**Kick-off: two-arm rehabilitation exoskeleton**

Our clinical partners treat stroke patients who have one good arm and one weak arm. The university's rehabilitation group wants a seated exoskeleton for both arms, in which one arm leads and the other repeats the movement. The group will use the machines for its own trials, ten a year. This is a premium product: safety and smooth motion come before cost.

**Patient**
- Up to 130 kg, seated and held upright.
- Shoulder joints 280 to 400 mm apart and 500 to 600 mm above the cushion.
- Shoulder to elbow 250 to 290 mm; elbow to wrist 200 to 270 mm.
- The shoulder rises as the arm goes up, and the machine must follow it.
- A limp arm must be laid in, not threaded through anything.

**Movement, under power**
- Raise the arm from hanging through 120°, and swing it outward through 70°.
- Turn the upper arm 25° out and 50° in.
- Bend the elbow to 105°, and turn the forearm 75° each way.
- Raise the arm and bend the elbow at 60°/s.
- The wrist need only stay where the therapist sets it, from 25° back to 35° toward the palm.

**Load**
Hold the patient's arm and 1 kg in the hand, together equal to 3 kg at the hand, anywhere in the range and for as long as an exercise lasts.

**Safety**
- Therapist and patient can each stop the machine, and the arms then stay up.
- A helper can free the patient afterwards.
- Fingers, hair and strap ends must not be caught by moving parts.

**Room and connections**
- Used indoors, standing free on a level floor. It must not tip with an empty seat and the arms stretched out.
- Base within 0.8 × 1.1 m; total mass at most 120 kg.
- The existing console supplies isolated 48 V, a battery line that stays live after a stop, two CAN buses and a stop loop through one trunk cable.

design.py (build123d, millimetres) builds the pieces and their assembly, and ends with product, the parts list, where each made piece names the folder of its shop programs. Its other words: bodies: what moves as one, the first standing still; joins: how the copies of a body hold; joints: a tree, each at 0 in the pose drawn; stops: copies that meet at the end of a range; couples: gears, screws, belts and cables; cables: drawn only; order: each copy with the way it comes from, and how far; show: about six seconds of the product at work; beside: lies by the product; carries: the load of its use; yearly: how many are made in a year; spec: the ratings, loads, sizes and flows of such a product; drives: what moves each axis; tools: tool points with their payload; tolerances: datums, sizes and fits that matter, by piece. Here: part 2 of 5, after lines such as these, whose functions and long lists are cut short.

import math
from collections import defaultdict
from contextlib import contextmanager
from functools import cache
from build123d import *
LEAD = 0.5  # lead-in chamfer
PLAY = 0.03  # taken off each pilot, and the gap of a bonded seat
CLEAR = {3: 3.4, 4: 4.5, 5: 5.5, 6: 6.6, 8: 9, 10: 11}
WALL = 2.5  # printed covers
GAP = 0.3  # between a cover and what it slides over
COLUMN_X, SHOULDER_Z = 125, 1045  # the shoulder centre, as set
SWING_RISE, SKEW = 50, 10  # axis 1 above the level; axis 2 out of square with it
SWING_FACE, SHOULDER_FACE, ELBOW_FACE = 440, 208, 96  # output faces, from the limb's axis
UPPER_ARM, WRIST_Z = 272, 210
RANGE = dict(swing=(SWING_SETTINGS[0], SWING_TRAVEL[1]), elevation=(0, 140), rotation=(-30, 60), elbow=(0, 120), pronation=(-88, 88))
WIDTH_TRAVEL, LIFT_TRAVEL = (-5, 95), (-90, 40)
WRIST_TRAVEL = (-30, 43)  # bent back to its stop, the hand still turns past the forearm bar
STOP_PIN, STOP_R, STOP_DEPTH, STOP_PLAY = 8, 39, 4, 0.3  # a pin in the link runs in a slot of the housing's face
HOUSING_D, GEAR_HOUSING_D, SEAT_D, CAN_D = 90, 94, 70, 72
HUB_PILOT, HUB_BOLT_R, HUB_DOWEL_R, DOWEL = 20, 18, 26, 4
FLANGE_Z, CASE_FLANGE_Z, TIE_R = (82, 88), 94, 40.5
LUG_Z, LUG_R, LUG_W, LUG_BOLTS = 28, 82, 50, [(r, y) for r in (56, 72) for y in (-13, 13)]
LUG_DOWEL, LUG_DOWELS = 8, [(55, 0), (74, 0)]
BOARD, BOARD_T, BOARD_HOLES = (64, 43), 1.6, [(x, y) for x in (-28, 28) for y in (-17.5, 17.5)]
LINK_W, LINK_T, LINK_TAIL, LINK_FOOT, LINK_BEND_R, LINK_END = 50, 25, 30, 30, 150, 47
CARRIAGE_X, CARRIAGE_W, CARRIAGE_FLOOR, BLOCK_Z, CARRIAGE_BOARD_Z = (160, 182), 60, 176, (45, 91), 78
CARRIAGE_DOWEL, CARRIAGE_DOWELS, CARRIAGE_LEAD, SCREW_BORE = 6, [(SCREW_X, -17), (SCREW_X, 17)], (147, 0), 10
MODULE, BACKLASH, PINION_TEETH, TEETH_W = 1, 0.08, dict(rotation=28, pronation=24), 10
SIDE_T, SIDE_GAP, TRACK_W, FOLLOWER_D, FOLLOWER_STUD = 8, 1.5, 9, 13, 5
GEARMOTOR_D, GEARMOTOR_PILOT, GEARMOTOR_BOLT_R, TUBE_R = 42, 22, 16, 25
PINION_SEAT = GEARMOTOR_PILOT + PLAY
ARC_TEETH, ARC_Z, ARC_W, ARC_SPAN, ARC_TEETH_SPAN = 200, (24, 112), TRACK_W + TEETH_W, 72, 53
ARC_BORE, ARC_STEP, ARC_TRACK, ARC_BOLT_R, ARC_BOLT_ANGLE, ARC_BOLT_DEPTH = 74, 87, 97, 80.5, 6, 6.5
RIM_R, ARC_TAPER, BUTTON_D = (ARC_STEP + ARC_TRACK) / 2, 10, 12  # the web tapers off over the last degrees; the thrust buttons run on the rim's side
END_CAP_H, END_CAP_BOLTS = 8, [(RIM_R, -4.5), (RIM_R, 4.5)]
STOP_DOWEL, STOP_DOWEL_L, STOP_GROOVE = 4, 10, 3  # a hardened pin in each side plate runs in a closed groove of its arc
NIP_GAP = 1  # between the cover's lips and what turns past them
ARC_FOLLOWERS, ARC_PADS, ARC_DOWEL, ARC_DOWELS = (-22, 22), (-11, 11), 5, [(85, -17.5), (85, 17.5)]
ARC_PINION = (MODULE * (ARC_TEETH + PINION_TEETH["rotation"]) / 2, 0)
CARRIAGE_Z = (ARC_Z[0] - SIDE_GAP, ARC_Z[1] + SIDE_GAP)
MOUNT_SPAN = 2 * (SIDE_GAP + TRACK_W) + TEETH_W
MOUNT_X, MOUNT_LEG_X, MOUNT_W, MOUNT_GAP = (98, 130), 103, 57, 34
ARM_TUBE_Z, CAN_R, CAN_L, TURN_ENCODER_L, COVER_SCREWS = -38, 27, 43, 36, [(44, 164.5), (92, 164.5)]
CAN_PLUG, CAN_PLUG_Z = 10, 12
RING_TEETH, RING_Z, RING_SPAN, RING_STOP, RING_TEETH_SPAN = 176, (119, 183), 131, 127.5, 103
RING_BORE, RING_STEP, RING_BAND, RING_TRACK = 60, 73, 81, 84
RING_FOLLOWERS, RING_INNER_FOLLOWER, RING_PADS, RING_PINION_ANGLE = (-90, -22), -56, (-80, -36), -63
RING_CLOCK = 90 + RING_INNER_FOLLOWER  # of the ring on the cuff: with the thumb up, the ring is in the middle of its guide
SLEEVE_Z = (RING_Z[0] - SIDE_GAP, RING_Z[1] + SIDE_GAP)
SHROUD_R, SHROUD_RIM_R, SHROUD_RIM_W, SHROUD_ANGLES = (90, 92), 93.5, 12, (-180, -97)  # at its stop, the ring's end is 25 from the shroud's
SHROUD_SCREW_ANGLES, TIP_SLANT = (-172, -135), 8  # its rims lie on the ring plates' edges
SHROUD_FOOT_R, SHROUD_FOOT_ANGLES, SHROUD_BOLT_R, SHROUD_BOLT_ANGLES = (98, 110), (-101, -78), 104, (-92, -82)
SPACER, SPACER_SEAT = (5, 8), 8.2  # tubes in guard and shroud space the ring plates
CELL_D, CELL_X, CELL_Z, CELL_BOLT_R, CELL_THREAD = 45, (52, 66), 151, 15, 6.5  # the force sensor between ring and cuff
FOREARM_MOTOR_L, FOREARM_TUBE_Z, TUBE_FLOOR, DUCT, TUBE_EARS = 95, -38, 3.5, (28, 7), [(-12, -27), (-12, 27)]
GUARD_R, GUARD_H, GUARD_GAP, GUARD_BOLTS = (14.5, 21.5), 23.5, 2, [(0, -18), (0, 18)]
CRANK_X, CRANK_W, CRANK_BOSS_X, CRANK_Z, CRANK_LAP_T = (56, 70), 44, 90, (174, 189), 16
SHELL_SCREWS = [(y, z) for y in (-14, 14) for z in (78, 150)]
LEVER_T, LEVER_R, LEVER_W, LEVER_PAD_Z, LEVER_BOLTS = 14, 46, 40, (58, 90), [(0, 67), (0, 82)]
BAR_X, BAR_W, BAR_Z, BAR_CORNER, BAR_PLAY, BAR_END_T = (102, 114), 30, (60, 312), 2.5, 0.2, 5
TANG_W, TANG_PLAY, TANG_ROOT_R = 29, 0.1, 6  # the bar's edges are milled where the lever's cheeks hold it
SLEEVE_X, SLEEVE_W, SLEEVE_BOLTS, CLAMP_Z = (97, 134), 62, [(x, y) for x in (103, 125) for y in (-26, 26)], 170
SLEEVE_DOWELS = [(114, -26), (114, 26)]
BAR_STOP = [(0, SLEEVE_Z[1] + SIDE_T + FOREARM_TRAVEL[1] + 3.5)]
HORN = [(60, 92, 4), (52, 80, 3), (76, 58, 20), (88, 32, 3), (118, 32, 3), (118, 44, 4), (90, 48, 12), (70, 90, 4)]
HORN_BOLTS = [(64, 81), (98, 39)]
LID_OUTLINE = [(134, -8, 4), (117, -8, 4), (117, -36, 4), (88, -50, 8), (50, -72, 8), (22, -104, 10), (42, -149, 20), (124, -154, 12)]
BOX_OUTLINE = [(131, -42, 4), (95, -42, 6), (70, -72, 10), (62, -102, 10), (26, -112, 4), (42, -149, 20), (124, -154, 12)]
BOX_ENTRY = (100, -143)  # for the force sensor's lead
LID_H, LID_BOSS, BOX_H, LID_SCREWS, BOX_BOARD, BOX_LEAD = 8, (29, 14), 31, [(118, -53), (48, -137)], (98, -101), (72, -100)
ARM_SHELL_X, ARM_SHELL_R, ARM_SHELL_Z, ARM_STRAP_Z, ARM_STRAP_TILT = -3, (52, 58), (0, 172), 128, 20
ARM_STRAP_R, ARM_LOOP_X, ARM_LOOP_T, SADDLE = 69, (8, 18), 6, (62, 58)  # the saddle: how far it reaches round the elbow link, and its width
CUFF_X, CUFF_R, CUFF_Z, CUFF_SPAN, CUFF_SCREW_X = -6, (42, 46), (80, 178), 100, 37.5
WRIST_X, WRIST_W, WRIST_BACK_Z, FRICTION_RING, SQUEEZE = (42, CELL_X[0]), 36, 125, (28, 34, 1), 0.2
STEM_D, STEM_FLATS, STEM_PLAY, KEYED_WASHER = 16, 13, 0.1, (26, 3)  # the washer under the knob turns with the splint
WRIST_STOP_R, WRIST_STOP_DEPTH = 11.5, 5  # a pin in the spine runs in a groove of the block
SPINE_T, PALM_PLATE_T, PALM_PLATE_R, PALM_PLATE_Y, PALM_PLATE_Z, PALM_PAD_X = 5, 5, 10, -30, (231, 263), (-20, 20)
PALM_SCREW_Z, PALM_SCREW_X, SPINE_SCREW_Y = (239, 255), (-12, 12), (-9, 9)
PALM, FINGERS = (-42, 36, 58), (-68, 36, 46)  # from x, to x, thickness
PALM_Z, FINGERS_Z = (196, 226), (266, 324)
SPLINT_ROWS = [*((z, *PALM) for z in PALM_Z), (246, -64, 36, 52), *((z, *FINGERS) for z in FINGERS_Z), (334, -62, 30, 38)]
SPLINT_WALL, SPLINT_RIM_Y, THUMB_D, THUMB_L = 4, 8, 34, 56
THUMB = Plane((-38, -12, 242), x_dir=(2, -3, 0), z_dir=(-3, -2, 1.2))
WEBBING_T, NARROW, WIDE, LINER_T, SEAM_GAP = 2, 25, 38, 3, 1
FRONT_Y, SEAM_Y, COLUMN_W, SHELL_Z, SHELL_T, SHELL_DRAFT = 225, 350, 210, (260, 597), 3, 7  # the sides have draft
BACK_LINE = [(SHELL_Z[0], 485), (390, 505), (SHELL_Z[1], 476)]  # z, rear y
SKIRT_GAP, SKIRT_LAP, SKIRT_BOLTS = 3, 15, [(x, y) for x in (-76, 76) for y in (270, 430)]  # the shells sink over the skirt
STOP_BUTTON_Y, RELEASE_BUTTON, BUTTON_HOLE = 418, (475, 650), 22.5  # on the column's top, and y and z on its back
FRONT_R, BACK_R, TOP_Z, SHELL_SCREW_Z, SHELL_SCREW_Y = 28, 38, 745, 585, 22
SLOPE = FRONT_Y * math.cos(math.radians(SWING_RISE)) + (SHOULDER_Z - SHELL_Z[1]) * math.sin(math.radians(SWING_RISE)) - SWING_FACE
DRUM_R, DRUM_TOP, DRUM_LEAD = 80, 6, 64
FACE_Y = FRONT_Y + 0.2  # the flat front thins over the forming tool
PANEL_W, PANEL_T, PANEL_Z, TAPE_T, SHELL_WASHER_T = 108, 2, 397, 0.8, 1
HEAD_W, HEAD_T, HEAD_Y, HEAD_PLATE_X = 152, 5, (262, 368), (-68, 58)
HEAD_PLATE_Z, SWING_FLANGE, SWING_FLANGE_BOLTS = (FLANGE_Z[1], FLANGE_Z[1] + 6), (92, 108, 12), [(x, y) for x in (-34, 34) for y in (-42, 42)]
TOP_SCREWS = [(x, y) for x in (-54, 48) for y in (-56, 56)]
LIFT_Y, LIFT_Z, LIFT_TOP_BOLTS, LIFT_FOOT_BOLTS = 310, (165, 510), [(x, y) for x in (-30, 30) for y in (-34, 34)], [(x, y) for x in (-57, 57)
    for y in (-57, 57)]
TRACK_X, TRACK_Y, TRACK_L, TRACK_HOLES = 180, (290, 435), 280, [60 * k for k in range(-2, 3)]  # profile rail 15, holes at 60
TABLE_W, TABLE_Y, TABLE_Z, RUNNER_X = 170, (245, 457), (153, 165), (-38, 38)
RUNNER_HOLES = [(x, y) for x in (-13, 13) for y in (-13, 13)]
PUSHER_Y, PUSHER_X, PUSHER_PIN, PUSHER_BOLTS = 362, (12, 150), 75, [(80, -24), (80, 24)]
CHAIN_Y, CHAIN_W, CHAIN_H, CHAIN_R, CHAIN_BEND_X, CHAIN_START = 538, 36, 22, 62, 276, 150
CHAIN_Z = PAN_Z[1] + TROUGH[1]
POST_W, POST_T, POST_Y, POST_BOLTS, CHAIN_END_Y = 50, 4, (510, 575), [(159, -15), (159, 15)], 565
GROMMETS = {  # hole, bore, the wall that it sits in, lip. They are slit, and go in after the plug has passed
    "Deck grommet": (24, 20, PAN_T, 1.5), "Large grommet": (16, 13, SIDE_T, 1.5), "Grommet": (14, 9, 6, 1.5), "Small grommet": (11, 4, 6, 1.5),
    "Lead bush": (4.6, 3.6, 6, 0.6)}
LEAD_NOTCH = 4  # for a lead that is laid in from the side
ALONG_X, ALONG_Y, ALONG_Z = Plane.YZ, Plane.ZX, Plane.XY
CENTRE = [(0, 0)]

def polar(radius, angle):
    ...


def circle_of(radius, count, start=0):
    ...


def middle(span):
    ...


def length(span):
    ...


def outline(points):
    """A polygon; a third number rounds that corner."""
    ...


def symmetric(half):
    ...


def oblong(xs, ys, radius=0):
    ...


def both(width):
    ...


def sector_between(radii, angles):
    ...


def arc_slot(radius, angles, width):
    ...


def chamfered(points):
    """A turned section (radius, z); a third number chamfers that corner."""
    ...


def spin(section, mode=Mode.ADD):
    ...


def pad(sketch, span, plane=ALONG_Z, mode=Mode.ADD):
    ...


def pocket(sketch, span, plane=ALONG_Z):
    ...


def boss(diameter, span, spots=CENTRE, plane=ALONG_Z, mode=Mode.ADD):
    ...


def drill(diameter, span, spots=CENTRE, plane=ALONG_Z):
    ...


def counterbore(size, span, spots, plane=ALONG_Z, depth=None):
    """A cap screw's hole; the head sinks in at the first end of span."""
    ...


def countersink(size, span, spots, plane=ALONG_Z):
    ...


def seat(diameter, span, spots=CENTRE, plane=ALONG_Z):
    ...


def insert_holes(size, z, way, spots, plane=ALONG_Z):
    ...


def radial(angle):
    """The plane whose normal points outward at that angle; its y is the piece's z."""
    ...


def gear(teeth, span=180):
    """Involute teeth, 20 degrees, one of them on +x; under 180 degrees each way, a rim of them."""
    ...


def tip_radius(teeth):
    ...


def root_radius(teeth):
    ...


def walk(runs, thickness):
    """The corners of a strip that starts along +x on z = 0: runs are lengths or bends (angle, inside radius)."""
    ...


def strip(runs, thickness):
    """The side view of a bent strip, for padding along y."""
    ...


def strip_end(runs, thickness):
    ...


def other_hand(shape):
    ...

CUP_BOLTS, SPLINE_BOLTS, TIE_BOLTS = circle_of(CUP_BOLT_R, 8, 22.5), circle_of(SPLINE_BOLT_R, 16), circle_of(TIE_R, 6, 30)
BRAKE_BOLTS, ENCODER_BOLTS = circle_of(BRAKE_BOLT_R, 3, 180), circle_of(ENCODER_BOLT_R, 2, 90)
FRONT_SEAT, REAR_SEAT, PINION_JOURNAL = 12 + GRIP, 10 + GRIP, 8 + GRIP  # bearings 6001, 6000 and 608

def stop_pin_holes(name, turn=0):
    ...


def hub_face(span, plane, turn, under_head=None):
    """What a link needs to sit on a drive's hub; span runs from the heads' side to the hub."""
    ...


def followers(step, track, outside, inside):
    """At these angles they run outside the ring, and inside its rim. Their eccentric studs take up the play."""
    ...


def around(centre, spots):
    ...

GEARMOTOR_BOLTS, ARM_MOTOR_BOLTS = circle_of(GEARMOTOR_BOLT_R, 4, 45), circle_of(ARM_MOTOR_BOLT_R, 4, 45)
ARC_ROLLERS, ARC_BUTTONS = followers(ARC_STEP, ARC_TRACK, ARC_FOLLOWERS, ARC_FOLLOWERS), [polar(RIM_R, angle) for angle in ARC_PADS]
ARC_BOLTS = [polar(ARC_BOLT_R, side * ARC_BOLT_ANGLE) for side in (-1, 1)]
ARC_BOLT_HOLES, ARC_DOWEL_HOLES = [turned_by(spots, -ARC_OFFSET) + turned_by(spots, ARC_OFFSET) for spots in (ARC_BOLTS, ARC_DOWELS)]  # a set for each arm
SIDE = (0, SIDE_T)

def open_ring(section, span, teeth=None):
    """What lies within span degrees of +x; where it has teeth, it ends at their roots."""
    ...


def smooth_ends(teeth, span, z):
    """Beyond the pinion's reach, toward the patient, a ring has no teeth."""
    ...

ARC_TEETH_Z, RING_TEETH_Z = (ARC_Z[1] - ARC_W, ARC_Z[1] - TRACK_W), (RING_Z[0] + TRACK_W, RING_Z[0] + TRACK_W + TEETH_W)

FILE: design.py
CRANK_BOSS_Z = (ARC_Z[0] + ARC_W, ARC_Z[1] - ARC_W)
ARC_MIDDLES, REAR_WEB_Z = (ARC_Z[0] + ARC_W / 2, ARC_Z[1] - ARC_W / 2), (ARC_Z[0] + TRACK_W, ARC_Z[0] + ARC_W)
REAR_ARC = [(ARC_STEP, ARC_Z[0]), (ARC_TRACK, ARC_Z[0]), (ARC_TRACK, REAR_WEB_Z[1]), (ARC_BORE, REAR_WEB_Z[1]), (ARC_BORE, REAR_WEB_Z[0]),
            (ARC_STEP, REAR_WEB_Z[0])]
FRONT_ARC = [(ARC_BORE, ARC_TEETH_Z[0]), (tip_radius(ARC_TEETH), ARC_TEETH_Z[0]), (tip_radius(ARC_TEETH), ARC_TEETH_Z[1]), (ARC_TRACK, ARC_TEETH_Z[1]),
             (ARC_TRACK, ARC_Z[1]), (ARC_STEP, ARC_Z[1]), (ARC_STEP, ARC_TEETH_Z[1]), (ARC_BORE, ARC_TEETH_Z[1])]


def arc_ends(z):
    """The two end faces of an arc, looking out of it; x is the radius."""
    return [Plane((0, 0, z), x_dir=(*polar(1, side * ARC_SPAN), 0), z_dir=(*polar(1, side * (ARC_SPAN + 90)), 0)) for side in (-1, 1)]


def arc_groove():
    return arc_slot(RIM_R, both(length(RANGE["rotation"])), STOP_DOWEL + 2 * STOP_PLAY)


def taper_web(span):
    for side in (-1, 1):
        corners = ((ARC_STEP - 1, ARC_SPAN), (ARC_STEP - 1, ARC_SPAN + 1), (ARC_BORE - 4, ARC_SPAN + 1), (ARC_BORE - 1, ARC_SPAN - ARC_TAPER))
        pocket(outline([polar(radius, side * angle) for radius, angle in corners]), span)


def rear_arc_features():
    taper_web(REAR_WEB_Z)
    pocket(arc_groove(), (ARC_Z[0], ARC_Z[0] + STOP_GROOVE))
    counterbore(5, REAR_WEB_Z, ARC_BOLT_HOLES, depth=ARC_BOLT_DEPTH)
    drill(ARC_DOWEL + PLAY, (CRANK_BOSS_Z[0], CRANK_BOSS_Z[0] - 7), ARC_DOWEL_HOLES)


def front_arc_features():
    taper_web(ARC_TEETH_Z)
    pocket(arc_groove(), (ARC_Z[1] - STOP_GROOVE, ARC_Z[1]))
    drill(5, ARC_TEETH_Z, ARC_BOLT_HOLES)
    drill(ARC_DOWEL + PLAY, (CRANK_BOSS_Z[1], CRANK_BOSS_Z[1] + 7), ARC_DOWEL_HOLES)


def make_rear_arc():
    """Hardened, with ground tracks for the followers."""
    with BuildPart() as part:
        open_ring(REAR_ARC, ARC_SPAN)
        rear_arc_features()
        for end in arc_ends(ARC_MIDDLES[0]):
            drill(3, (0, -8), END_CAP_BOLTS, end)
    return part.part


def make_front_arc():
    """The same, with teeth."""
    with BuildPart() as part:
        open_ring(FRONT_ARC, ARC_SPAN, ARC_TEETH)
        front_arc_features()
        for end in arc_ends(ARC_MIDDLES[1]):
            drill(3, (0, -8), END_CAP_BOLTS, end)
        pad(gear(ARC_TEETH, ARC_TEETH_SPAN + 2), ARC_TEETH_Z)
        smooth_ends(ARC_TEETH, ARC_TEETH_SPAN, ARC_TEETH_Z)
    return part.part


def make_end_cap():
    """Rounds an arc's end off, flush with its rim: it strikes nothing, and stays outside the side plates."""
    with BuildPart() as part:
        pad(oblong((ARC_STEP, ARC_TRACK), both(ARC_W), 2), (0, END_CAP_H))
        fillet(part.faces().sort_by(Axis.Z)[-1].edges(), 1.5)
        drill(CLEAR[3], (0, END_CAP_H), END_CAP_BOLTS)
        drill(6, (END_CAP_H, END_CAP_H - 4), END_CAP_BOLTS)
    return part.part


PINION_TEETH_Z, PINION_SCREW_Z, MOTOR_SHAFT_L = (SIDE_GAP + TRACK_W, SIDE_GAP + TRACK_W + TEETH_W), 5.5, 15
TIP_FLAT, CAN_LEAD_Z = 2.2 - PLAY, 28


def pinion_section(span, teeth):
    """From the plate that carries the motor (z = 0) to the front one, span further on."""
    tip = tip_radius(teeth)
    return chamfered([
        (4, 1, LEAD), (9, 1, LEAD), (9, PINION_TEETH_Z[0]), (tip, PINION_TEETH_Z[0]), (tip, PINION_TEETH_Z[1]), (6, PINION_TEETH_Z[1]), (6, span),
        (PINION_JOURNAL / 2, span), (PINION_JOURNAL / 2, span + SIDE_T, 0.3), (3, span + SIDE_T),
        (3, span + SIDE_T + 7, LEAD), (0, span + SIDE_T + 7), (0, MOTOR_SHAFT_L + 1), (4, MOTOR_SHAFT_L + 1)])


def pinion_tip(span):
    """Where the flat lies that drives the encoder's hub."""
    return span + SIDE_T + 1, span + SIDE_T + 7


def pinion(span, teeth):
    with BuildPart() as part:
        pad(gear(teeth), PINION_TEETH_Z)
        spin([(min(r, root_radius(teeth) - 0.5), z) for r, z in pinion_section(span, teeth)])
        drill(8, (PINION_TEETH_Z[0], MOTOR_SHAFT_L + 1))
        drill(5, (2, 9), [(0, PINION_SCREW_Z)], radial(0))
        pocket(oblong((TIP_FLAT, 4), both(8)), pinion_tip(span))
    return part.part


def make_arm_pinion():
    return pinion(MOUNT_SPAN, PINION_TEETH["rotation"])


def make_forearm_pinion():
    return pinion(length(SLEEVE_Z), PINION_TEETH["pronation"])


SENSOR_CAN = chamfered([(GEARMOTOR_D / 2 + 1, 0, LEAD), (CAN_R, 0, LEAD), (CAN_R, CAN_L, 3), (CLEAR[4] / 2, CAN_L), (CLEAR[4] / 2, TURN_ENCODER_L),
                        (GEARMOTOR_D / 2 + 1, TURN_ENCODER_L)])


def make_sensor_can():
    """The slot takes the encoder's lead as the can goes on."""
    with BuildPart() as part:
        spin(SENSOR_CAN)
        counterbore(4, (CAN_L, TURN_ENCODER_L), CENTRE)
        pocket(oblong(both(LEAD_NOTCH), (-5, CAN_LEAD_Z + LEAD_NOTCH / 2), LEAD_NOTCH / 2 - 0.01), (GEARMOTOR_D / 2, CAN_R + 1), radial(0))
        drill(CAN_PLUG, both(2 * CAN_R), [(CAN_PLUG_Z, 0)], ALONG_Y)
    return part.part


@cache
def make_carriage_cover_left():
    """The halves come off sideways, and leave the cables in place. They close in on the arcs, and hood the outer followers."""
    face, half, inside = CARRIAGE_Z[0] - SIDE_T - GAP, CARRIAGE_W / 2 + WALL, (CARRIAGE_Z[0] + GAP, CARRIAGE_Z[1] - GAP)
    (x, y), room, deep = ARC_ROLLERS[1], FOLLOWER_D / 2 + NIP_GAP, SIDE_GAP + TRACK_W + 2 * GAP
    between, wall_r = (CRANK_BOSS_Z[0] + NIP_GAP, CRANK_BOSS_Z[1] - NIP_GAP), MOUNT_X[0] - NIP_GAP
    with BuildPart() as part:
        pad(oblong((112, 169), both(2 * half)), (face - WALL, inside[1]))
        fillet(part.edges().filter_by(Axis.X).group_by(Axis.Z)[0], 2)
        pad(oblong((80, 112), both(2 * half)), inside)
        for span in ((inside[0], inside[0] + deep + WALL), (inside[1] - deep - WALL, inside[1])):
            pad(oblong((x - room - WALL, x + room + WALL), (0, y + room + WALL), room + 2), span)
        boss(2 * TUBE_R, (ARM_TUBE_Z, face), [ARC_PINION])
        fillet(part.faces().sort_by(Axis.Z)[0].edges(), 4)
        pad(oblong((ARC_PINION[0], 156), both(30), 6), (-14, face))
        pocket(oblong((80, 180), both(CARRIAGE_W)), (face, CARRIAGE_Z[1]))
        pad(sector_between((wall_r - WALL, wall_r), both(2 * math.degrees(math.asin((half - 1) / wall_r)))), between)
        for span in ((inside[0], inside[0] + deep), (inside[1] - deep, inside[1])):
            pocket(oblong((x - room, x + room), (0, y + room), room - 0.1), span)
        drill(2 * (wall_r - WALL), between)
        drill(2 * (ARC_TRACK + NIP_GAP), (inside[0], between[0]))
        drill(2 * (ARC_TRACK + NIP_GAP), (between[1], inside[1]))
        drill(2 * (tip_radius(ARC_TEETH) + NIP_GAP), (between[1], ARC_TEETH_Z[1] + NIP_GAP))
        pocket(oblong((158, 180), both(CARRIAGE_W)), (0, face))
        pocket(oblong((80, 102), both(CARRIAGE_W)), (face - 5.5, face))  # passes the followers' nuts
        drill(2 * (TUBE_R - WALL), (ARM_TUBE_Z + WALL, face), [ARC_PINION])
        pocket(oblong((ARC_PINION[0], 156 - WALL), both(30 - 2 * WALL), 4), (-14 + WALL, face))
        drill(7, (-14, -14 + WALL), [CARRIAGE_LEAD])
        drill(CLEAR[3], both(2 * half), COVER_SCREWS, ALONG_Y)
        split(bisect_by=ALONG_Y.offset(GAP), keep=Keep.TOP)
    return part.part


def make_carriage_cover_right():
    return other_hand(make_carriage_cover_left())


ELBOW_LAP_X = (ELBOW_FACE + LUG_Z - CRANK_LAP_T, ELBOW_FACE + LUG_Z)
ELBOW_LAP_BOLTS, ELBOW_LAP_DOWELS = [[(y, UPPER_ARM - r) for r, y in spots] for spots in (LUG_BOLTS, LUG_DOWELS)]


def make_elbow_link():
    """Ties the two arcs together, and cranks out to the elbow drive."""
    (inner, outer), (rear, front), end = CRANK_X, CRANK_BOSS_Z, UPPER_ARM - LINK_END
    side = [(rear, inner, 2), (CRANK_Z[1], inner, 22), (CRANK_Z[1], ELBOW_LAP_X[0], 5), (end, ELBOW_LAP_X[0], 3), (end, ELBOW_LAP_X[1]),
            (CRANK_Z[0], ELBOW_LAP_X[1], 10), (CRANK_Z[0], outer, 8),
            (front + 22, outer), (front + 14, outer - 3, 10), (front, outer - 3, 5), (front, CRANK_BOSS_X, 2), (rear, CRANK_BOSS_X, 2)]
    with BuildPart() as part:
        pad(outline(side), both(CRANK_W), ALONG_Y)
        drill(CLEAR[5], CRANK_BOSS_Z, ARC_BOLTS)
        drill(ARC_DOWEL - PLAY, CRANK_BOSS_Z, ARC_DOWELS)
        counterbore(6, ELBOW_LAP_X, ELBOW_LAP_BOLTS, ALONG_X)
        drill(LUG_DOWEL - PLAY, ELBOW_LAP_X, ELBOW_LAP_DOWELS, ALONG_X)
        drill(5, (inner, inner + 11), SHELL_SCREWS, ALONG_X)
    return part.part


SHELL_SCREW_X = ARM_SHELL_X + ARM_SHELL_R[0] - 0.5
ARM_STRAP_PLANE = Pos(0, 0, ARM_STRAP_Z) * Rot(-ARM_STRAP_TILT, 0, 0)


@cache
def make_arm_shell_left():
    """Its saddle sits astride the elbow link; the strap's ends go round the bars of two loops."""
    (inner, outer), axis, bar = ARM_SHELL_R, [(ARM_SHELL_X, 0)], (ARM_STRAP_R + WEBBING_T, ARM_STRAP_R + WEBBING_T + ARM_LOOP_T)
    with BuildPart() as part:
        boss(2 * outer, ARM_SHELL_Z, axis)
        pad(oblong((30, SADDLE[0]), both(SADDLE[1]), 3), (CRANK_BOSS_Z[0], ARM_SHELL_Z[1]))
        pocket(oblong((CRANK_X[0], CRANK_X[1]), both(CRANK_W + 2 * GAP)), ARM_SHELL_Z)
        pad(outline([(ARM_SHELL_Z[0], 30, 12), (60, 4, 40), (ARM_SHELL_Z[1], 4, 14), (ARM_SHELL_Z[1], 70), (ARM_SHELL_Z[0], 70)]), both(140), ALONG_Y,
            Mode.INTERSECT)
        for side in (-1, 1):
            across = lambda span: sorted(side * y for y in span)
            pad(oblong(ARM_LOOP_X, across(bar), ARM_LOOP_T / 2 - 0.01), both(WIDE + 4), Plane(ARM_STRAP_PLANE))
            for cheek in ((WIDE / 2 + 0.5, WIDE / 2 + 5.5), (-WIDE / 2 - 5.5, -WIDE / 2 - 0.5)):
                pad(oblong((ARM_LOOP_X[0] - 1, ARM_LOOP_X[1] + 1), across((40, bar[1] + 1)), 3), cheek, Plane(ARM_STRAP_PLANE))
        drill(2 * inner, (-20, 220), axis)
        countersink(5, (SHELL_SCREW_X, CRANK_X[0]), SHELL_SCREWS, ALONG_X)
        drill(11.2, (40, SHELL_SCREW_X), SHELL_SCREWS, ALONG_X)
    return part.part


def make_arm_shell_right():
    return other_hand(make_arm_shell_left())


# ======== Forearm
LEVER_X = (ELBOW_FACE - LEVER_T, ELBOW_FACE)
RING_PINION = polar(MODULE * (RING_TEETH + PINION_TEETH["pronation"]) / 2, RING_PINION_ANGLE)
AT_PINION = Pos(*RING_PINION) * Rot(0, 0, RING_PINION_ANGLE)  # x points away from the ring
RING_ROLLERS, RING_BUTTONS = followers(RING_STEP, RING_TRACK, RING_FOLLOWERS, [RING_INNER_FOLLOWER]), [polar((RING_STEP + RING_TRACK) / 2, angle)
    for angle in RING_PADS]
SHROUD_BOLTS = [polar(SHROUD_BOLT_R, angle) for angle in SHROUD_BOLT_ANGLES]
CELL_BOLTS, WRIST_SCREWS = around((0, CELL_Z), circle_of(CELL_BOLT_R, 3, 90)), around((0, CELL_Z), [(y, z) for y in (-9, 9) for z in (-12, 12)])
CUFF_SCREWS = around((0, CELL_Z), [(0, -20), (-9, 0), (9, 0), (0, 20)])
BOX_POSTS = around(BOX_BOARD, [(y, x) for x, y in BOARD_HOLES])


def at_pinion(spots):
    return [tuple((AT_PINION * Pos(x, y)).position)[:2] for x, y in spots]


def make_elbow_lever():
    with BuildPart() as part:
        with BuildSketch(ALONG_X.offset(LEVER_X[0])) as plan:
            Circle(LEVER_R)
            add(oblong(both(LEVER_W), (0, LEVER_PAD_Z[1])))
            fillet(plan.vertices().filter_by(lambda v: 20 < v.Y < LEVER_R), 15)
        extrude(amount=LEVER_T)
        pad(oblong(both(LEVER_W), LEVER_PAD_Z), (LEVER_X[1], BAR_X[0] + 5), ALONG_X)
        pocket(oblong(both(TANG_W + TANG_PLAY), LEVER_PAD_Z), (BAR_X[0], BAR_X[1]), ALONG_X)
        hub_face(LEVER_X, ALONG_X, -90, under_head=8.5)
        drill(STOP_PIN - PLAY, LEVER_X, stop_pin_holes("elbow", -90), ALONG_X)
        counterbore(6, (LEVER_X[0], BAR_X[0]), LEVER_BOLTS, ALONG_X)
    return part.part


def make_forearm_bar():
    with BuildPart() as part:
        pad(oblong(BAR_X, both(BAR_W), BAR_CORNER), BAR_Z)
        for side in (-1, 1):
            edge = sorted((side * TANG_W / 2, side * BAR_W))
            pocket(oblong(edge, (BAR_Z[0] - TANG_ROOT_R, LEVER_PAD_Z[1] + TANG_ROOT_R), TANG_ROOT_R), BAR_X, ALONG_X)
        drill(6, BAR_X, LEVER_BOLTS, ALONG_X)
        drill(4, BAR_X, BAR_STOP, ALONG_X)
        drill(4, (BAR_Z[1], BAR_Z[1] - 12), BAR_END_BOLTS)
    return part.part


BAR_END_BOLTS = [(middle(BAR_X), -8), (middle(BAR_X), 8)]


def make_bar_end():
    span = (BAR_Z[1] + BAR_END_T, BAR_Z[1])
    with BuildPart() as part:
        pad(oblong((BAR_X[0] - 1, BAR_X[1] + 1), both(BAR_W + 14), 3), span[::-1])
        countersink(4, span, BAR_END_BOLTS)
    return part.part


def make_bar_sleeve():
    """Spaces the ring plates; its knob presses the bar against their slots."""
    with BuildPart() as part:
        pad(oblong(SLEEVE_X, both(SLEEVE_W)), SLEEVE_Z)
        pocket(oblong((SLEEVE_X[0], BAR_X[1] + 1), both(BAR_W + 2)), SLEEVE_Z)
        drill(6, (BAR_X[1], SLEEVE_X[1]), [(0, CLAMP_Z)], ALONG_X)
        for end, way in zip(SLEEVE_Z, (1, -1)):
            drill(4, (end, end + way * 12), SLEEVE_BOLTS)
            drill(DOWEL - PLAY, (end, end + way * 5.5), SLEEVE_DOWELS)
    return part.part


def ring_plate(*more):
    """What the two side plates of the forearm ring have in common; they reach round under the ring, and carry its shroud."""
    tip = SHROUD_ANGLES[0]
    with BuildSketch() as plan:
        add(outline([(0, 0), (-12, -110, 5), (21, -110, 10), (34, -99, 0), (76, -66, 0), (98, -34, 6), (SLEEVE_X[1], -34, 6), (SLEEVE_X[1], SLEEVE_W / 2, 4),
                     (118, SLEEVE_W / 2, 3), *HORN[5:], HORN[0], (34, 50)]))
        with Locations(RING_PINION):
            Circle(GEARMOTOR_D / 2 + 1)
        for sketch in more:
            add(sketch)
        add(sector_between((RING_BORE - 1, SHROUD_R[0]), (tip, -90)))
        add(outline([(0, 0), polar(RING_BORE, tip + TIP_SLANT), polar(SHROUD_R[0], tip), polar(SHROUD_R[0], tip - TIP_SLANT)]), mode=Mode.SUBTRACT)
        Circle(RING_BORE, mode=Mode.SUBTRACT)
        add(oblong((BAR_X[0] - BAR_PLAY / 2, BAR_X[1] + BAR_PLAY / 2), both(BAR_W + BAR_PLAY), BAR_CORNER), mode=Mode.SUBTRACT)
    pad(plan.sketch, SIDE)
    seat(PINION_SEAT, SIDE, [RING_PINION])
    drill(FOLLOWER_STUD + PLAY, SIDE, RING_ROLLERS)
    drill(5, SIDE, RING_BUTTONS)
    drill(CLEAR[4], SIDE, SLEEVE_BOLTS)
    drill(DOWEL + PLAY, SIDE, SLEEVE_DOWELS)
    for angle in SHROUD_SCREW_ANGLES:
        drill(3, (SHROUD_R[0], SHROUD_R[0] - 8), [(0, SIDE_T / 2)], radial(angle))


def make_rear_ring_plate():
    with BuildPart() as part:
        ring_plate()
        drill(CLEAR[3], SIDE, at_pinion(GEARMOTOR_BOLTS))
        drill(3, SIDE, at_pinion(TUBE_EARS + GUARD_BOLTS))
        drill(4, SIDE, HORN_BOLTS + SHROUD_BOLTS)
    return part.part


def make_front_ring_plate():
    with BuildPart() as part:
        ring_plate(outline(LID_OUTLINE), outline([(60, -60), (100, -30), (125, -30), (100, -100), (30, -120), (14, -110), (14, -98)]))
        drill(3, SIDE, at_pinion(ENCODER_BOLTS) + BOX_POSTS)
        drill(CLEAR[3], SIDE, LID_SCREWS)
        drill(CLEAR[4], SIDE, HORN_BOLTS + SHROUD_BOLTS)
        drill(GROMMETS["Small grommet"][0], SIDE, [BOX_LEAD])
    return part.part


SPACER_TUBE = [(SPACER[0] / 2, 0), (SPACER[1] / 2, 0), (SPACER[1] / 2, length(SLEEVE_Z)), (SPACER[0] / 2, length(SLEEVE_Z))]
UNCLAMPED = (GAP, length(SLEEVE_Z) - GAP)  # nylon between the plates stands clear of them


def make_spacer_tube():
    with BuildPart() as part:
        spin(SPACER_TUBE)
    return part.part


def make_ring_guard():
    with BuildPart() as part:
        pad(outline(HORN), UNCLAMPED)
        drill(SPACER_SEAT, UNCLAMPED, HORN_BOLTS)
    return part.part

RING = chamfered([
    (RING_STEP, RING_Z[0], LEAD), (RING_TRACK, RING_Z[0], LEAD), (RING_TRACK, RING_TEETH_Z[0]), (tip_radius(RING_TEETH), RING_TEETH_Z[0]),
    (tip_radius(RING_TEETH), RING_TEETH_Z[1]),
    (RING_BAND, RING_TEETH_Z[1]), (RING_BAND, RING_Z[1] - TRACK_W), (RING_TRACK, RING_Z[1] - TRACK_W), (RING_TRACK, RING_Z[1], LEAD),
    (RING_STEP, RING_Z[1], LEAD), (RING_STEP, RING_Z[1] - TRACK_W),
    (RING_BORE, RING_Z[1] - TRACK_W, LEAD), (RING_BORE, RING_TEETH_Z[0], LEAD), (RING_STEP, RING_TEETH_Z[0])])


SEAT_CUTTER = 12
CELL_SEAT = oblong((CELL_X[1] - SEAT_CUTTER, CELL_X[1]), both(CELL_D + SEAT_CUTTER), SEAT_CUTTER / 2 - 0.01)


def make_forearm_ring():
    """It has a seat for the force sensor of either arm, and is tapped for two stop screws."""
    with BuildPart() as part:
        open_ring(RING, RING_SPAN, RING_TEETH)
        for side in (-1, 1):
            drill(3, (RING_TRACK, RING_TRACK - 8), [(0, RING_Z[1] - TRACK_W / 2)], radial(side * RING_STOP))
            pocket(Rot(0, 0, side * RING_CLOCK) * CELL_SEAT, RING_Z)
            counterbore(4, (RING_BAND, CELL_X[1]), CELL_BOLTS, radial(side * RING_CLOCK), RING_BAND - CELL_SCREW_X)
        pad(gear(RING_TEETH, RING_TEETH_SPAN + 2), RING_TEETH_Z)
        smooth_ends(RING_TEETH, RING_TEETH_SPAN, RING_TEETH_Z)
    return part.part


CELL_SCREW_X = CELL_X[1] + 8.5


def make_ring_shroud():
    """The smooth band round the ring: it covers the teeth and the lower followers."""
    wide, (inner, _), (start, end) = length(SLEEVE_Z), SHROUD_R, SHROUD_ANGLES
    with BuildPart() as part:
        pad(sector_between(SHROUD_R, SHROUD_ANGLES), UNCLAMPED)
        for rim in ((-SIDE_T, SHROUD_RIM_W - SIDE_T), (wide + SIDE_T - SHROUD_RIM_W, wide + SIDE_T)):
            pad(sector_between((inner, SHROUD_RIM_R), (start, end - 1)), rim)
        pad(sector_between((inner, SHROUD_FOOT_R[1]), (SHROUD_FOOT_ANGLES[0], end)), UNCLAMPED)
        pad(sector_between(SHROUD_FOOT_R, SHROUD_FOOT_ANGLES), UNCLAMPED)
        drill(SPACER_SEAT, UNCLAMPED, SHROUD_BOLTS)
        for angle in SHROUD_SCREW_ANGLES:
            countersink(3, (SHROUD_RIM_R, inner - 1), SHROUD_SCREWS, radial(angle))
    return part.part


SHROUD_SCREWS = [(0, -SIDE_T / 2), (0, length(SLEEVE_Z) + SIDE_T / 2)]


def make_pinion_guard():
    """Keeps fingers from the mesh; it stands on the rear ring plate, about the pinion's axis."""
    ring_axis, lid = [(-math.hypot(*RING_PINION), 0)], GUARD_H - WALL
    with BuildPart() as part:
        boss(2 * GUARD_R[1], (0, GUARD_H))
        pad(symmetric([(-25, 25, 0), (1, 25, 0), (11, 13.5, 0)]), (0, GUARD_H), mode=Mode.INTERSECT)  # the motor tube closes the rest, and the box slides past
        drill(2 * GUARD_R[0], (0, lid))
        drill(BEARINGS["608"][1] + 1, (lid, GUARD_H))
        drill(2 * (tip_radius(RING_TEETH) + GUARD_GAP), (0, lid), ring_axis)
        drill(2 * (RING_TRACK + GUARD_GAP), (lid, GUARD_H), ring_axis)
        drill(7, (0, 3.5), GEARMOTOR_BOLTS)
        drill(CLEAR[3], (0, GUARD_H), GUARD_BOLTS)
    return part.part


def make_motor_tube():
    """About the pinion's axis, with a cable duct on the side away from the ring."""
    plate, end = SLEEVE_Z[0] - SIDE_T, SLEEVE_Z[1] - BOX_H - GAP
    with BuildPart() as part:
        with BuildSketch(Plane.XY.offset(FOREARM_TUBE_Z)) as pear:
            Circle(TUBE_R)
            with Locations((DUCT[0], 0)):
                Circle(DUCT[1] + 2)
            fillet(pear.vertices().filter_by(lambda v: abs(v.Y) > 1), 12)
        extrude(amount=end - FOREARM_TUBE_Z)
        fillet(part.faces().sort_by(Axis.Z)[0].edges(), 3)
        boss(10, (plate - 4, plate), TUBE_EARS)
        drill(GEARMOTOR_D + 3, (FOREARM_TUBE_Z + TUBE_FLOOR, end))
        drill(2 * DUCT[1], (FOREARM_TUBE_Z + TUBE_FLOOR, end), [(DUCT[0], 0)])
        pocket(oblong((0, DUCT[0]), both(2 * DUCT[1] - 2)), (FOREARM_TUBE_Z + TUBE_FLOOR, end))
        pocket(oblong((-40, 11), both(80)), (plate, end))
        drill(CLEAR[3], (plate - 4, plate), TUBE_EARS)
        drill(16.4, (FOREARM_TUBE_Z, FOREARM_TUBE_Z + TUBE_FLOOR), TUBE_GLAND)
    return part.part


TUBE_GLAND = [(11, 0)]


def shrunk(sketch, by):
    with BuildSketch() as smaller:
        add(sketch)
        offset(amount=-by)
    return smaller.sketch


@cache
def make_forearm_lid_left():
    """Its rim stands on z = 0."""
    radius, height = LID_BOSS
    with BuildPart() as part:
        pad(outline(LID_OUTLINE), (0, LID_H))
        fillet(part.faces().sort_by(Axis.Z)[-1].edges(), 2)
        boss(2 * radius, (0, height), [RING_PINION])
        fillet(part.faces().sort_by(Axis.Z)[-1].edges(), 2)
        pocket(shrunk(outline(LID_OUTLINE), 2), (0, LID_H - 2))
        drill(2 * radius - 4, (0, height - 2), [RING_PINION])
        boss(10, (0, LID_H - 1), LID_SCREWS)
        counterbore(3, (LID_H, 0), LID_SCREWS)
    return part.part


def make_forearm_lid_right():
    return other_hand(make_forearm_lid_left())


@cache
def make_forearm_box_left():
    """Its rim lies on z = 0."""
    with BuildPart() as part:
        pad(outline(BOX_OUTLINE), (-BOX_H, 0))
        fillet(part.faces().sort_by(Axis.Z)[0].edges(), 2)
        pocket(shrunk(outline(BOX_OUTLINE), 2), (2 - BOX_H, 0))
        boss(9, (1 - BOX_H, 0), LID_SCREWS)
        insert_holes(3, 0, -1, LID_SCREWS)
        drill(2 * DUCT[1], (-BOX_H, 3 - BOX_H), at_pinion([(DUCT[0], 0)]))
        drill(GROMMETS["Grommet"][0], (-BOX_H, 3 - BOX_H), [BOX_ENTRY])
    return part.part


def make_forearm_box_right():
    return other_hand(make_forearm_box_left())


PIVOT = [(0, WRIST_Z)]


def wrist_groove():
    return Pos(0, WRIST_Z) * arc_slot(WRIST_STOP_R, [90 + end for end in WRIST_TRAVEL], STOP_DOWEL + 2 * STOP_PLAY)


@cache
def make_wrist_block_left():
    """It is screwed to the force sensor, and carries the cuff. The spine swings on it, and the knob clamps the two."""
    with BuildPart() as part:
        pad(oblong(both(WRIST_W), (WRIST_BACK_Z, WRIST_Z + WRIST_W / 2)), WRIST_X, ALONG_X)
        fillet(part.edges().filter_by(Axis.X).group_by(Axis.Z)[-1], WRIST_W / 2 - 1)
        fillet(part.edges().filter_by(Axis.X).group_by(Axis.Z)[0], 4)
        countersink(4, WRIST_X, WRIST_SCREWS, ALONG_X)
        drill(4, WRIST_X, CUFF_SCREWS, ALONG_X)
        seat(STEM_D, WRIST_X, PIVOT, ALONG_X)
        pocket(wrist_groove(), (WRIST_X[0], WRIST_X[0] + WRIST_STOP_DEPTH), ALONG_X)
    return part.part


def make_wrist_block_right():
    return other_hand(make_wrist_block_left())


def make_forearm_cuff():
    inner, outer = CUFF_R
    with BuildPart() as part:
        boss(2 * outer, CUFF_Z, [(CUFF_X, 0)])
        pad(oblong((CUFF_X + inner - 6, WRIST_X[0]), both(WRIST_W - 4)), (RING_Z[0], CUFF_Z[1]))
        drill(2 * inner, CUFF_Z, [(CUFF_X, 0)])
        pad(oblong(CUFF_Z, (CUFF_X + polar(outer, CUFF_SPAN)[0], 80), 14), both(100), ALONG_Y, Mode.INTERSECT)
        countersink(4, (CUFF_SCREW_X, WRIST_X[0]), CUFF_SCREWS, ALONG_X)
        drill(9, (CUFF_X + inner - 6, CUFF_SCREW_X), CUFF_SCREWS, ALONG_X)
    return part.part


WRIST_FACE_X, STEM_END_X = WRIST_X[0] - FRICTION_RING[2] + SQUEEZE, WRIST_X[1] + KEYED_WASHER[1] - 0.8
SPINE_X, SPINE_W, WRIST_STOP = (WRIST_FACE_X - SPINE_T, WRIST_FACE_X), FRICTION_RING[1], [(0, WRIST_Z + WRIST_STOP_R)]
SPINE_SCREWS, PALM_SCREWS = [(y, z) for y in SPINE_SCREW_Y for z in PALM_SCREW_Z], [(z, x) for z in PALM_SCREW_Z for x in PALM_SCREW_X]
PALM_PLATE_X, PALM_PLATE_OUT_Y, PALM_HEAD_Y = (WRIST_FACE_X, WRIST_FACE_X + PALM_PLATE_T), PALM_PLATE_Y - PALM_PLATE_T, PALM_PLATE_Y + 5


def stem_section(diameter, flats):
    with BuildSketch() as sketch:
        Circle(diameter / 2)
        Rectangle(2 * diameter, flats, mode=Mode.INTERSECT)
    return sketch.sketch


def make_keyed_washer():
    with BuildPart() as part:
        boss(KEYED_WASHER[0], (0, KEYED_WASHER[1]))
        pocket(stem_section(STEM_D + GAP, STEM_FLATS + GAP), (0, KEYED_WASHER[1]))
    return part.part


def make_wrist_spine():
    """Its stem is tapped right through, so the knob never bottoms."""
    with BuildPart() as part:
        pad(oblong(both(SPINE_W), (WRIST_Z, PALM_PLATE_Z[1])), SPINE_X, ALONG_X)
        fillet(part.edges().filter_by(Axis.X).group_by(Axis.Z)[-1], 3)
        boss(SPINE_W, SPINE_X, PIVOT, ALONG_X)
        boss(STEM_D - STEM_PLAY, (WRIST_FACE_X, WRIST_X[1] - 1), PIVOT, ALONG_X)
        pad(Pos(0, WRIST_Z) * stem_section(STEM_D - STEM_PLAY, STEM_FLATS), (WRIST_X[1] - 1, STEM_END_X), ALONG_X)
        drill(6, (SPINE_X[0], STEM_END_X), PIVOT, ALONG_X)
        drill(STOP_DOWEL - PLAY, SPINE_X, WRIST_STOP, ALONG_X)
        drill(4, SPINE_X, SPINE_SCREWS, ALONG_X)
    return part.part


def make_palm_plate():
    """From the spine round the edge of the hand; the splint is screwed to its flat."""
    (inner, outer), end, top = PALM_PLATE_X, PALM_PAD_X[0], SPINE_W / 2
    with BuildPart() as part:
        pad(outline([(inner, top), (inner, PALM_PLATE_Y, PALM_PLATE_R), (end, PALM_PLATE_Y), (end, PALM_PLATE_OUT_Y),
                     (outer, PALM_PLATE_OUT_Y, PALM_PLATE_R + PALM_PLATE_T), (outer, top)]), PALM_PLATE_Z)
        countersink(4, PALM_PLATE_X[::-1], SPINE_SCREWS, ALONG_X)
        drill(4, (PALM_PLATE_Y, PALM_PLATE_OUT_Y), PALM_SCREWS, ALONG_Y)
    return part.part


def mitt(inset):
    with BuildPart() as part:
        for z, start, end, thickness in SPLINT_ROWS:
            with BuildSketch(Plane.XY.offset(z)), Locations(((start + end) / 2, 0)):
                SlotOverall(end - start - 2 * inset, thickness - 2 * inset)
        loft(ruled=True)
    return part.part


@cache
def make_hand_splint_left():
    """A trough: hand and thumb are laid in from the back, and the straps close it."""
    with BuildPart() as part:
        add(mitt(0))
        boss(THUMB_D, (0, THUMB_L), CENTRE, THUMB)
        pocket(oblong((PALM_Z[0] - 1, 340), (-100, 50)), (SPLINT_RIM_Y, 40), ALONG_Y)
        pad(oblong(PALM_PLATE_Z, PALM_PAD_X, 3), (PALM_PLATE_Y, 0), ALONG_Y)
        add(mitt(SPLINT_WALL), mode=Mode.SUBTRACT)
        drill(THUMB_D - 2 * SPLINT_WALL, (0, THUMB_L), CENTRE, THUMB)
        pocket(oblong((-40, -3), both(THUMB_D - 2 * SPLINT_WALL - 1)), (0, THUMB_L), THUMB)
        countersink(4, (PALM_HEAD_Y, PALM_PLATE_Y), PALM_SCREWS, ALONG_Y)
        drill(9, (0, PALM_HEAD_Y), PALM_SCREWS, ALONG_Y)
    return part.part


def make_hand_splint_right():
    return other_hand(make_hand_splint_left())


def eye(bar, thickness, flat=0):
    """Webbing goes round a bar and back onto itself, where its tail is sewn or hooked down."""
    slope, radius = 25, 2 * thickness
    cos, sin = polar(1, slope)
    turn = [(-180, bar / 2), flat, (-slope, bar / 2)] if flat else [(-180 - slope, bar / 2)]
    return [*turn, (bar / 2 * (1 + cos) - SEAM_GAP - (thickness + radius) * (1 - cos)) / sin, (slope, radius)]


ARM_STRAP_LEG, ARM_STRAP_BEND, ARM_EYE = ARM_LOOP_X[1] - ARM_LOOP_T / 2 + 7, 44, eye(ARM_LOOP_T, WEBBING_T, length(ARM_LOOP_X) - ARM_LOOP_T)
ARM_STRAP_END = [*ARM_EYE, ARM_STRAP_LEG + strip_end(ARM_EYE, WEBBING_T).position.X, (-70, ARM_STRAP_BEND + WEBBING_T + SEAM_GAP)]
ARM_STRAP_HALF, ARM_STRAP_MIDDLE = [*ARM_STRAP_END[::-1], ARM_STRAP_LEG, (90, ARM_STRAP_BEND)], 2 * (ARM_STRAP_R - ARM_STRAP_BEND)
# Webbing: width, and the runs of each strap
STRAPS = {
    "Arm strap": (WIDE, [*ARM_STRAP_HALF, ARM_STRAP_MIDDLE, *ARM_STRAP_HALF[::-1]]),
    "Cuff strap": (WIDE, [(260, CUFF_R[1])]),
    "Palm strap": (NARROW, [(40, PALM[2] / 2), length(PALM) - PALM[2], (180, PALM[2] / 2), length(PALM) - PALM[2], (40, PALM[2] / 2)]),
    "Finger strap": (NARROW, [18, (180, FINGERS[2] / 2), length(FINGERS) - FINGERS[2], (180, FINGERS[2] / 2), 18]),
    "Thumb strap": (NARROW - 5, [(340, THUMB_D / 2)]),
    "Lap strap": (NARROW, [30, (-55, 10), 22, (66, 70), 100]),
}


def trough(section):
    radius = section[2] / 2 - SPLINT_WALL - LINER_T
    return [(LINER_WRAP, radius), length(section) - section[2], (LINER_WRAP, radius)]


LINER_WRAP, ARM_LINER_Z, ARM_LINER_SPAN, CUFF_LINER_SPAN = 100, (68, 166), 75, 85
LINERS = {  # foam, bonded into the shells
    "Arm liner": (length(ARM_LINER_Z), [(2 * ARM_LINER_SPAN, ARM_SHELL_R[0] - LINER_T)]),
    "Cuff liner": (length(CUFF_Z) - 4, [(2 * CUFF_LINER_SPAN, CUFF_R[0] - LINER_T)]),
    "Palm liner": (length(PALM_Z) - 2, trough(PALM)),
    "Finger liner": (length(FINGERS_Z) - 2, trough(FINGERS)),
}


def band(width, runs, thickness):
    with BuildPart() as part:
        pad(strip(runs, thickness), both(width), ALONG_Y)
    return part.part


def strap(name):
    return band(*STRAPS[name], WEBBING_T)


def make_arm_liner():
    return band(*LINERS["Arm liner"], LINER_T)


def make_cuff_liner():
    return band(*LINERS["Cuff liner"], LINER_T)


def make_palm_liner():
    return band(*LINERS["Palm liner"], LINER_T)


def make_finger_liner():
    return band(*LINERS["Finger liner"], LINER_T)


STRAP_RIVET, RIVET_RUNS = 4, [*ARM_STRAP_HALF, ARM_STRAP_MIDDLE - 8]  # its stem, and the way along the strap to it


def make_arm_strap():
    with BuildPart() as part:
        add(strap("Arm strap"))
        drill(STRAP_RIVET, (0, WEBBING_T), CENTRE, Plane(strip_end(RIVET_RUNS, WEBBING_T)))
    return part.part


def make_cuff_strap():
    return strap("Cuff strap")


def make_palm_strap():
    return strap("Palm strap")


def make_finger_strap():
    return strap("Finger strap")


def make_thumb_strap():
    return strap("Thumb strap")


def make_lap_strap():
    return strap("Lap strap")


# ======== Column, about its own middle plane
AXIS_1 = Pos(0, 0, SHOULDER_Z) * Rot(90 - SWING_RISE, 0, 0)
SWING_DRIVE = Plane(AXIS_1 * Plane((0, 0, -SWING_FACE), x_dir=(0, -1, 0), z_dir=(0, 0, -1)).location)
SWING_HUB = Plane((0, 0, -SWING_FACE), x_dir=(1, 0, 0), z_dir=(0, 0, -1))
LEAN = math.tan(math.radians(SHELL_DRAFT))
SHELL_SCREWS_AT = {way: [Pos(side * COLUMN_W / 2, SEAM_Y, SHELL_SCREW_Z) * Rot(0, 0, side * way * SHELL_DRAFT) * Pos(0, way * SHELL_SCREW_Y) * Rot(0, side * 90,
    0) for side in (-1, 1)] for way in (-1, 1)}


def column_half(end, radius, inset=0.0, narrow=0.0, past=0.0):
    """The plan of a shell from the seam to its front or rear face."""
    way, half = math.copysign(1, end - SEAM_Y), COLUMN_W / 2 - inset - narrow
    far, y = half - LEAN * (abs(end - SEAM_Y) - inset), end - way * inset
    side = [(half + LEAN * past, SEAM_Y - way * past, 0), (far, y, radius - inset)]
    return side + [(-x, y, r) for x, y, r in side[::-1]]


def shell_body(way, inset=0.0, past=0.0):
    rows = BACK_LINE if way > 0 else [(z, FRONT_Y) for z in SHELL_Z]
    with BuildPart() as part:
        loft([Plane.XY.offset(z) * outline(column_half(y, BACK_R if way > 0 else FRONT_R, inset, past=past)) for z, y in rows])
    return part.part


def column_shell(way):
    with BuildPart() as part:
        add(shell_body(way, past=-GAP))
        add(shell_body(way, SHELL_T, past=1), mode=Mode.SUBTRACT)
        split(bisect_by=Plane.XY.offset(SHELL_Z[1] - GAP), keep=Keep.BOTTOM)
        split(bisect_by=ALONG_Y.offset(FACE_Y), keep=Keep.TOP)
        for place in SHELL_SCREWS_AT[way]:
            drill(CLEAR[4], (1, -SHELL_T - 1), CENTRE, Plane(place))
    return part.part


def make_front_shell():
    return column_shell(-1)


def make_rear_shell():
    return column_shell(1)


def column_plan(rear, inset, narrow=0.0):
    return outline(column_half(FRONT_Y, FRONT_R, inset, narrow)[:3] + column_half(rear, BACK_R, inset, narrow)[:0:-1])


SKIRT_FOOT_T = 5


def make_skirt():
    """Stands on the table, and closes the column under the shells as they rise."""
    span, inset = (TABLE_Z[1], SHELL_Z[0] + LIFT_TRAVEL[1] + SKIRT_LAP), SHELL_T + SKIRT_GAP
    with BuildPart() as part:
        for x, y in SKIRT_BOLTS:
            pad(oblong(sorted((x - math.copysign(7, x), math.copysign(COLUMN_W / 2, x))), (y - 9, y + 9), 4), (span[0], span[0] + SKIRT_FOOT_T))
        pad(column_plan(BACK_LINE[0][1], inset + 1), span, mode=Mode.INTERSECT)
        with BuildSketch(Plane.XY.offset(span[0])):
            add(column_plan(BACK_LINE[0][1], inset))
            add(column_plan(BACK_LINE[0][1], inset + WALL), mode=Mode.SUBTRACT)
        extrude(amount=length(span))
        drill(CLEAR[4], span, SKIRT_BOLTS)
    return part.part


def top_body(inset):
    rear = BACK_LINE[-1][1]
    with BuildPart() as part:
        loft([Plane.XY.offset(z) * column_plan(y, inset, narrow) for z, y, narrow in ((SHELL_Z[1], rear, 0), (685, rear - 14, 1), (TOP_Z - inset, rear - 38, 4))])
        split(bisect_by=SWING_DRIVE.offset(SLOPE + inset), keep=Keep.TOP)
    return part.part


def make_column_top():
    """Hangs on the head plate, and carries the two shells."""
    with BuildPart() as part:
        add(top_body(0))
        add(top_body(SHELL_T), mode=Mode.SUBTRACT)
        drill(124, (SLOPE - 1, SLOPE + SHELL_T + 1), CENTRE, SWING_DRIVE)
        drill(22, (SLOPE - 1, SLOPE + SHELL_T + 1), DRUM_LEADS, SWING_DRIVE)
        boss(13, (SLOPE + 1, HEAD_PLATE_Z[0]), TOP_SCREWS, SWING_DRIVE)
        insert_holes(4, HEAD_PLATE_Z[0], -1, TOP_SCREWS, SWING_DRIVE)
        drill(BUTTON_HOLE, (TOP_Z - SHELL_T - 1, TOP_Z), [(0, STOP_BUTTON_Y)])
        boss(36, RELEASE_PAD, [(RELEASE_BUTTON[1], 0)], ALONG_Y)
        drill(BUTTON_HOLE, RELEASE_PAD, [(RELEASE_BUTTON[1], 0)], ALONG_Y)
        for side in (-1, 1):  # lugs for the two shells
            wall, reach = COLUMN_W / 2 - SHELL_T, SHELL_SCREW_Y + 10
            lug = lambda out: outline([(side * x, SEAM_Y + y) for x,
                                       y in ((wall - 11, -reach), (wall + out - LEAN * reach, -reach), (wall + out, 0), (wall + out - LEAN * reach, reach),
                                             (wall - 11, reach))])
            pad(lug(0), (SHELL_SCREW_Z - 8, SHELL_Z[1]))
            pad(lug(1), (SHELL_Z[1], SHELL_Z[1] + 10))
        for place in SHELL_SCREWS_AT[-1] + SHELL_SCREWS_AT[1]:
            drill(5, (0.5 - SHELL_T, -SHELL_T - 9.5), CENTRE, Plane(place))
    return part.part


DRUM_LEADS, RELEASE_PAD = [(DRUM_LEAD, 0)], (RELEASE_BUTTON[0] - 14, RELEASE_BUTTON[0])


def make_drum():
    with BuildPart() as part:
        spin([(HOUSING_D / 2 + 1, DRUM_TOP), (DRUM_R - 2, DRUM_TOP, 10), (DRUM_R, SLOPE), (DRUM_R - 5, SLOPE), (DRUM_R - 5, SLOPE - 3),
              (DRUM_R - WALL - 0.3, SLOPE - 6), (DRUM_R - 2 - WALL, DRUM_TOP + WALL, 8),
              (HOUSING_D / 2 + 1, DRUM_TOP + WALL)])
        drill(12, (DRUM_TOP, DRUM_TOP + WALL + 1), DRUM_LEADS)
    return part.part


PANEL_BEND, PANEL_R = SWING_RISE, 2
PANEL_RUNS = [SHELL_Z[1] - PANEL_Z, (PANEL_BEND, PANEL_R), 60]
PANEL_SCOOP = (SWING_DRIVE.to_local_coords(Vector(0, FRONT_Y, SHELL_Z[1])).X - PANEL_R * math.sin(math.radians(PANEL_BEND)), DRUM_R + 0.5)


def make_column_panel():
    with BuildPart() as part:
        pad(strip(PANEL_RUNS, PANEL_T), both(PANEL_W), ALONG_Y)
        fillet(part.edges().filter_by(Axis.Z).group_by(Axis.X)[0], 8)
        drill(2 * PANEL_SCOOP[1], (-1, PANEL_T + 1), [(PANEL_SCOOP[0], 0)], Plane(walk(PANEL_RUNS, PANEL_T)[2][0]))
    return part.part


def make_swing_flange():
    """Closes the swing drive between two milled faces; the welded head holds it only by its corners."""
    long, wide, corner = SWING_FLANGE
    with BuildPart() as part:
        pad(oblong(both(long), both(wide), corner), FLANGE_Z)
        drill(SEAT_D + 0.2, FLANGE_Z)
        drill(CLEAR[4], FLANGE_Z, TIE_BOLTS)
        drill(CLEAR[6], FLANGE_Z, SWING_FLANGE_BOLTS)
    return part.part


def make_head_plate():
    with BuildPart() as part:
        pad(symmetric([(HEAD_PLATE_X[0], HEAD_W / 2 + 1, 22), (HEAD_PLATE_X[1], HEAD_W / 2 + 1, 6)]), HEAD_PLATE_Z)
        drill(HOUSING_D + 2, HEAD_PLATE_Z)
        drill(5, HEAD_PLATE_Z, TOP_SCREWS)
        drill(6, HEAD_PLATE_Z, SWING_FLANGE_BOLTS)
        drill(GROMMETS["Grommet"][0], HEAD_PLATE_Z, HEAD_LEADS)
    return part.part


HEAD_LEADS = [(-57, 0)]
HEAD_FLOOR_Z = (LIFT_Z[1], LIFT_Z[1] + HEAD_T)
CHEEK = [(HEAD_Y[0], HEAD_FLOOR_Z[1]), (HEAD_Y[1], HEAD_FLOOR_Z[1]), (HEAD_Y[1], HEAD_FLOOR_Z[1] + 31),
         *(tuple(SWING_DRIVE.from_local_coords((x, 0, HEAD_PLATE_Z[1])))[1:] for x in (HEAD_PLATE_X[0] + 22, HEAD_PLATE_X[1] - 6)),
         (HEAD_Y[0], HEAD_FLOOR_Z[1] + 51)]


def make_head_floor():
    with BuildPart() as part:
        pad(oblong(both(HEAD_W + 6), HEAD_Y), HEAD_FLOOR_Z)
        drill(7, HEAD_FLOOR_Z, around((0, LIFT_Y), LIFT_TOP_BOLTS))
    return part.part


def make_head_cheek():
    with BuildPart() as part:
        pad(outline(CHEEK), both(HEAD_T), ALONG_X)
    return part.part


RUNNER_BOLTS = [spot for x in RUNNER_X for y in TRACK_Y for spot in around((x, y), RUNNER_HOLES)]


def make_column_table():
    with BuildPart() as part:
        side = [(TABLE_W / 2, TABLE_Y[0], 8), (TABLE_W / 2, TABLE_Y[1], 8), (POST_W / 2, TABLE_Y[1], 12), (POST_W / 2, POST_Y[0], 2)]
        pad(outline(side + [(-x, y, r) for x, y, r in side[::-1]]), TABLE_Z)
        counterbore(4, TABLE_Z[::-1], RUNNER_BOLTS + [(-PUSHER_PIN, PUSHER_Y), (PUSHER_PIN, PUSHER_Y)])
        drill(6, TABLE_Z, around((0, LIFT_Y), LIFT_FOOT_BOLTS))
        drill(4, TABLE_Z, SKIRT_BOLTS)
        drill(5, (POST_Y[0], POST_Y[0] - 13), POST_BOLTS, ALONG_Y)
    return part.part


POST_TOP = CHAIN_Z + 2 * CHAIN_R - CHAIN_H - POST_T
POST_RUNS = [POST_TOP - TABLE_Z[0] - 2 * POST_T, (90, POST_T), length(POST_Y) - 2 * POST_T]  # up from the table's edge, then to the rear
POST_HOLES = [(z - TABLE_Z[0], x) for z, x in POST_BOLTS]
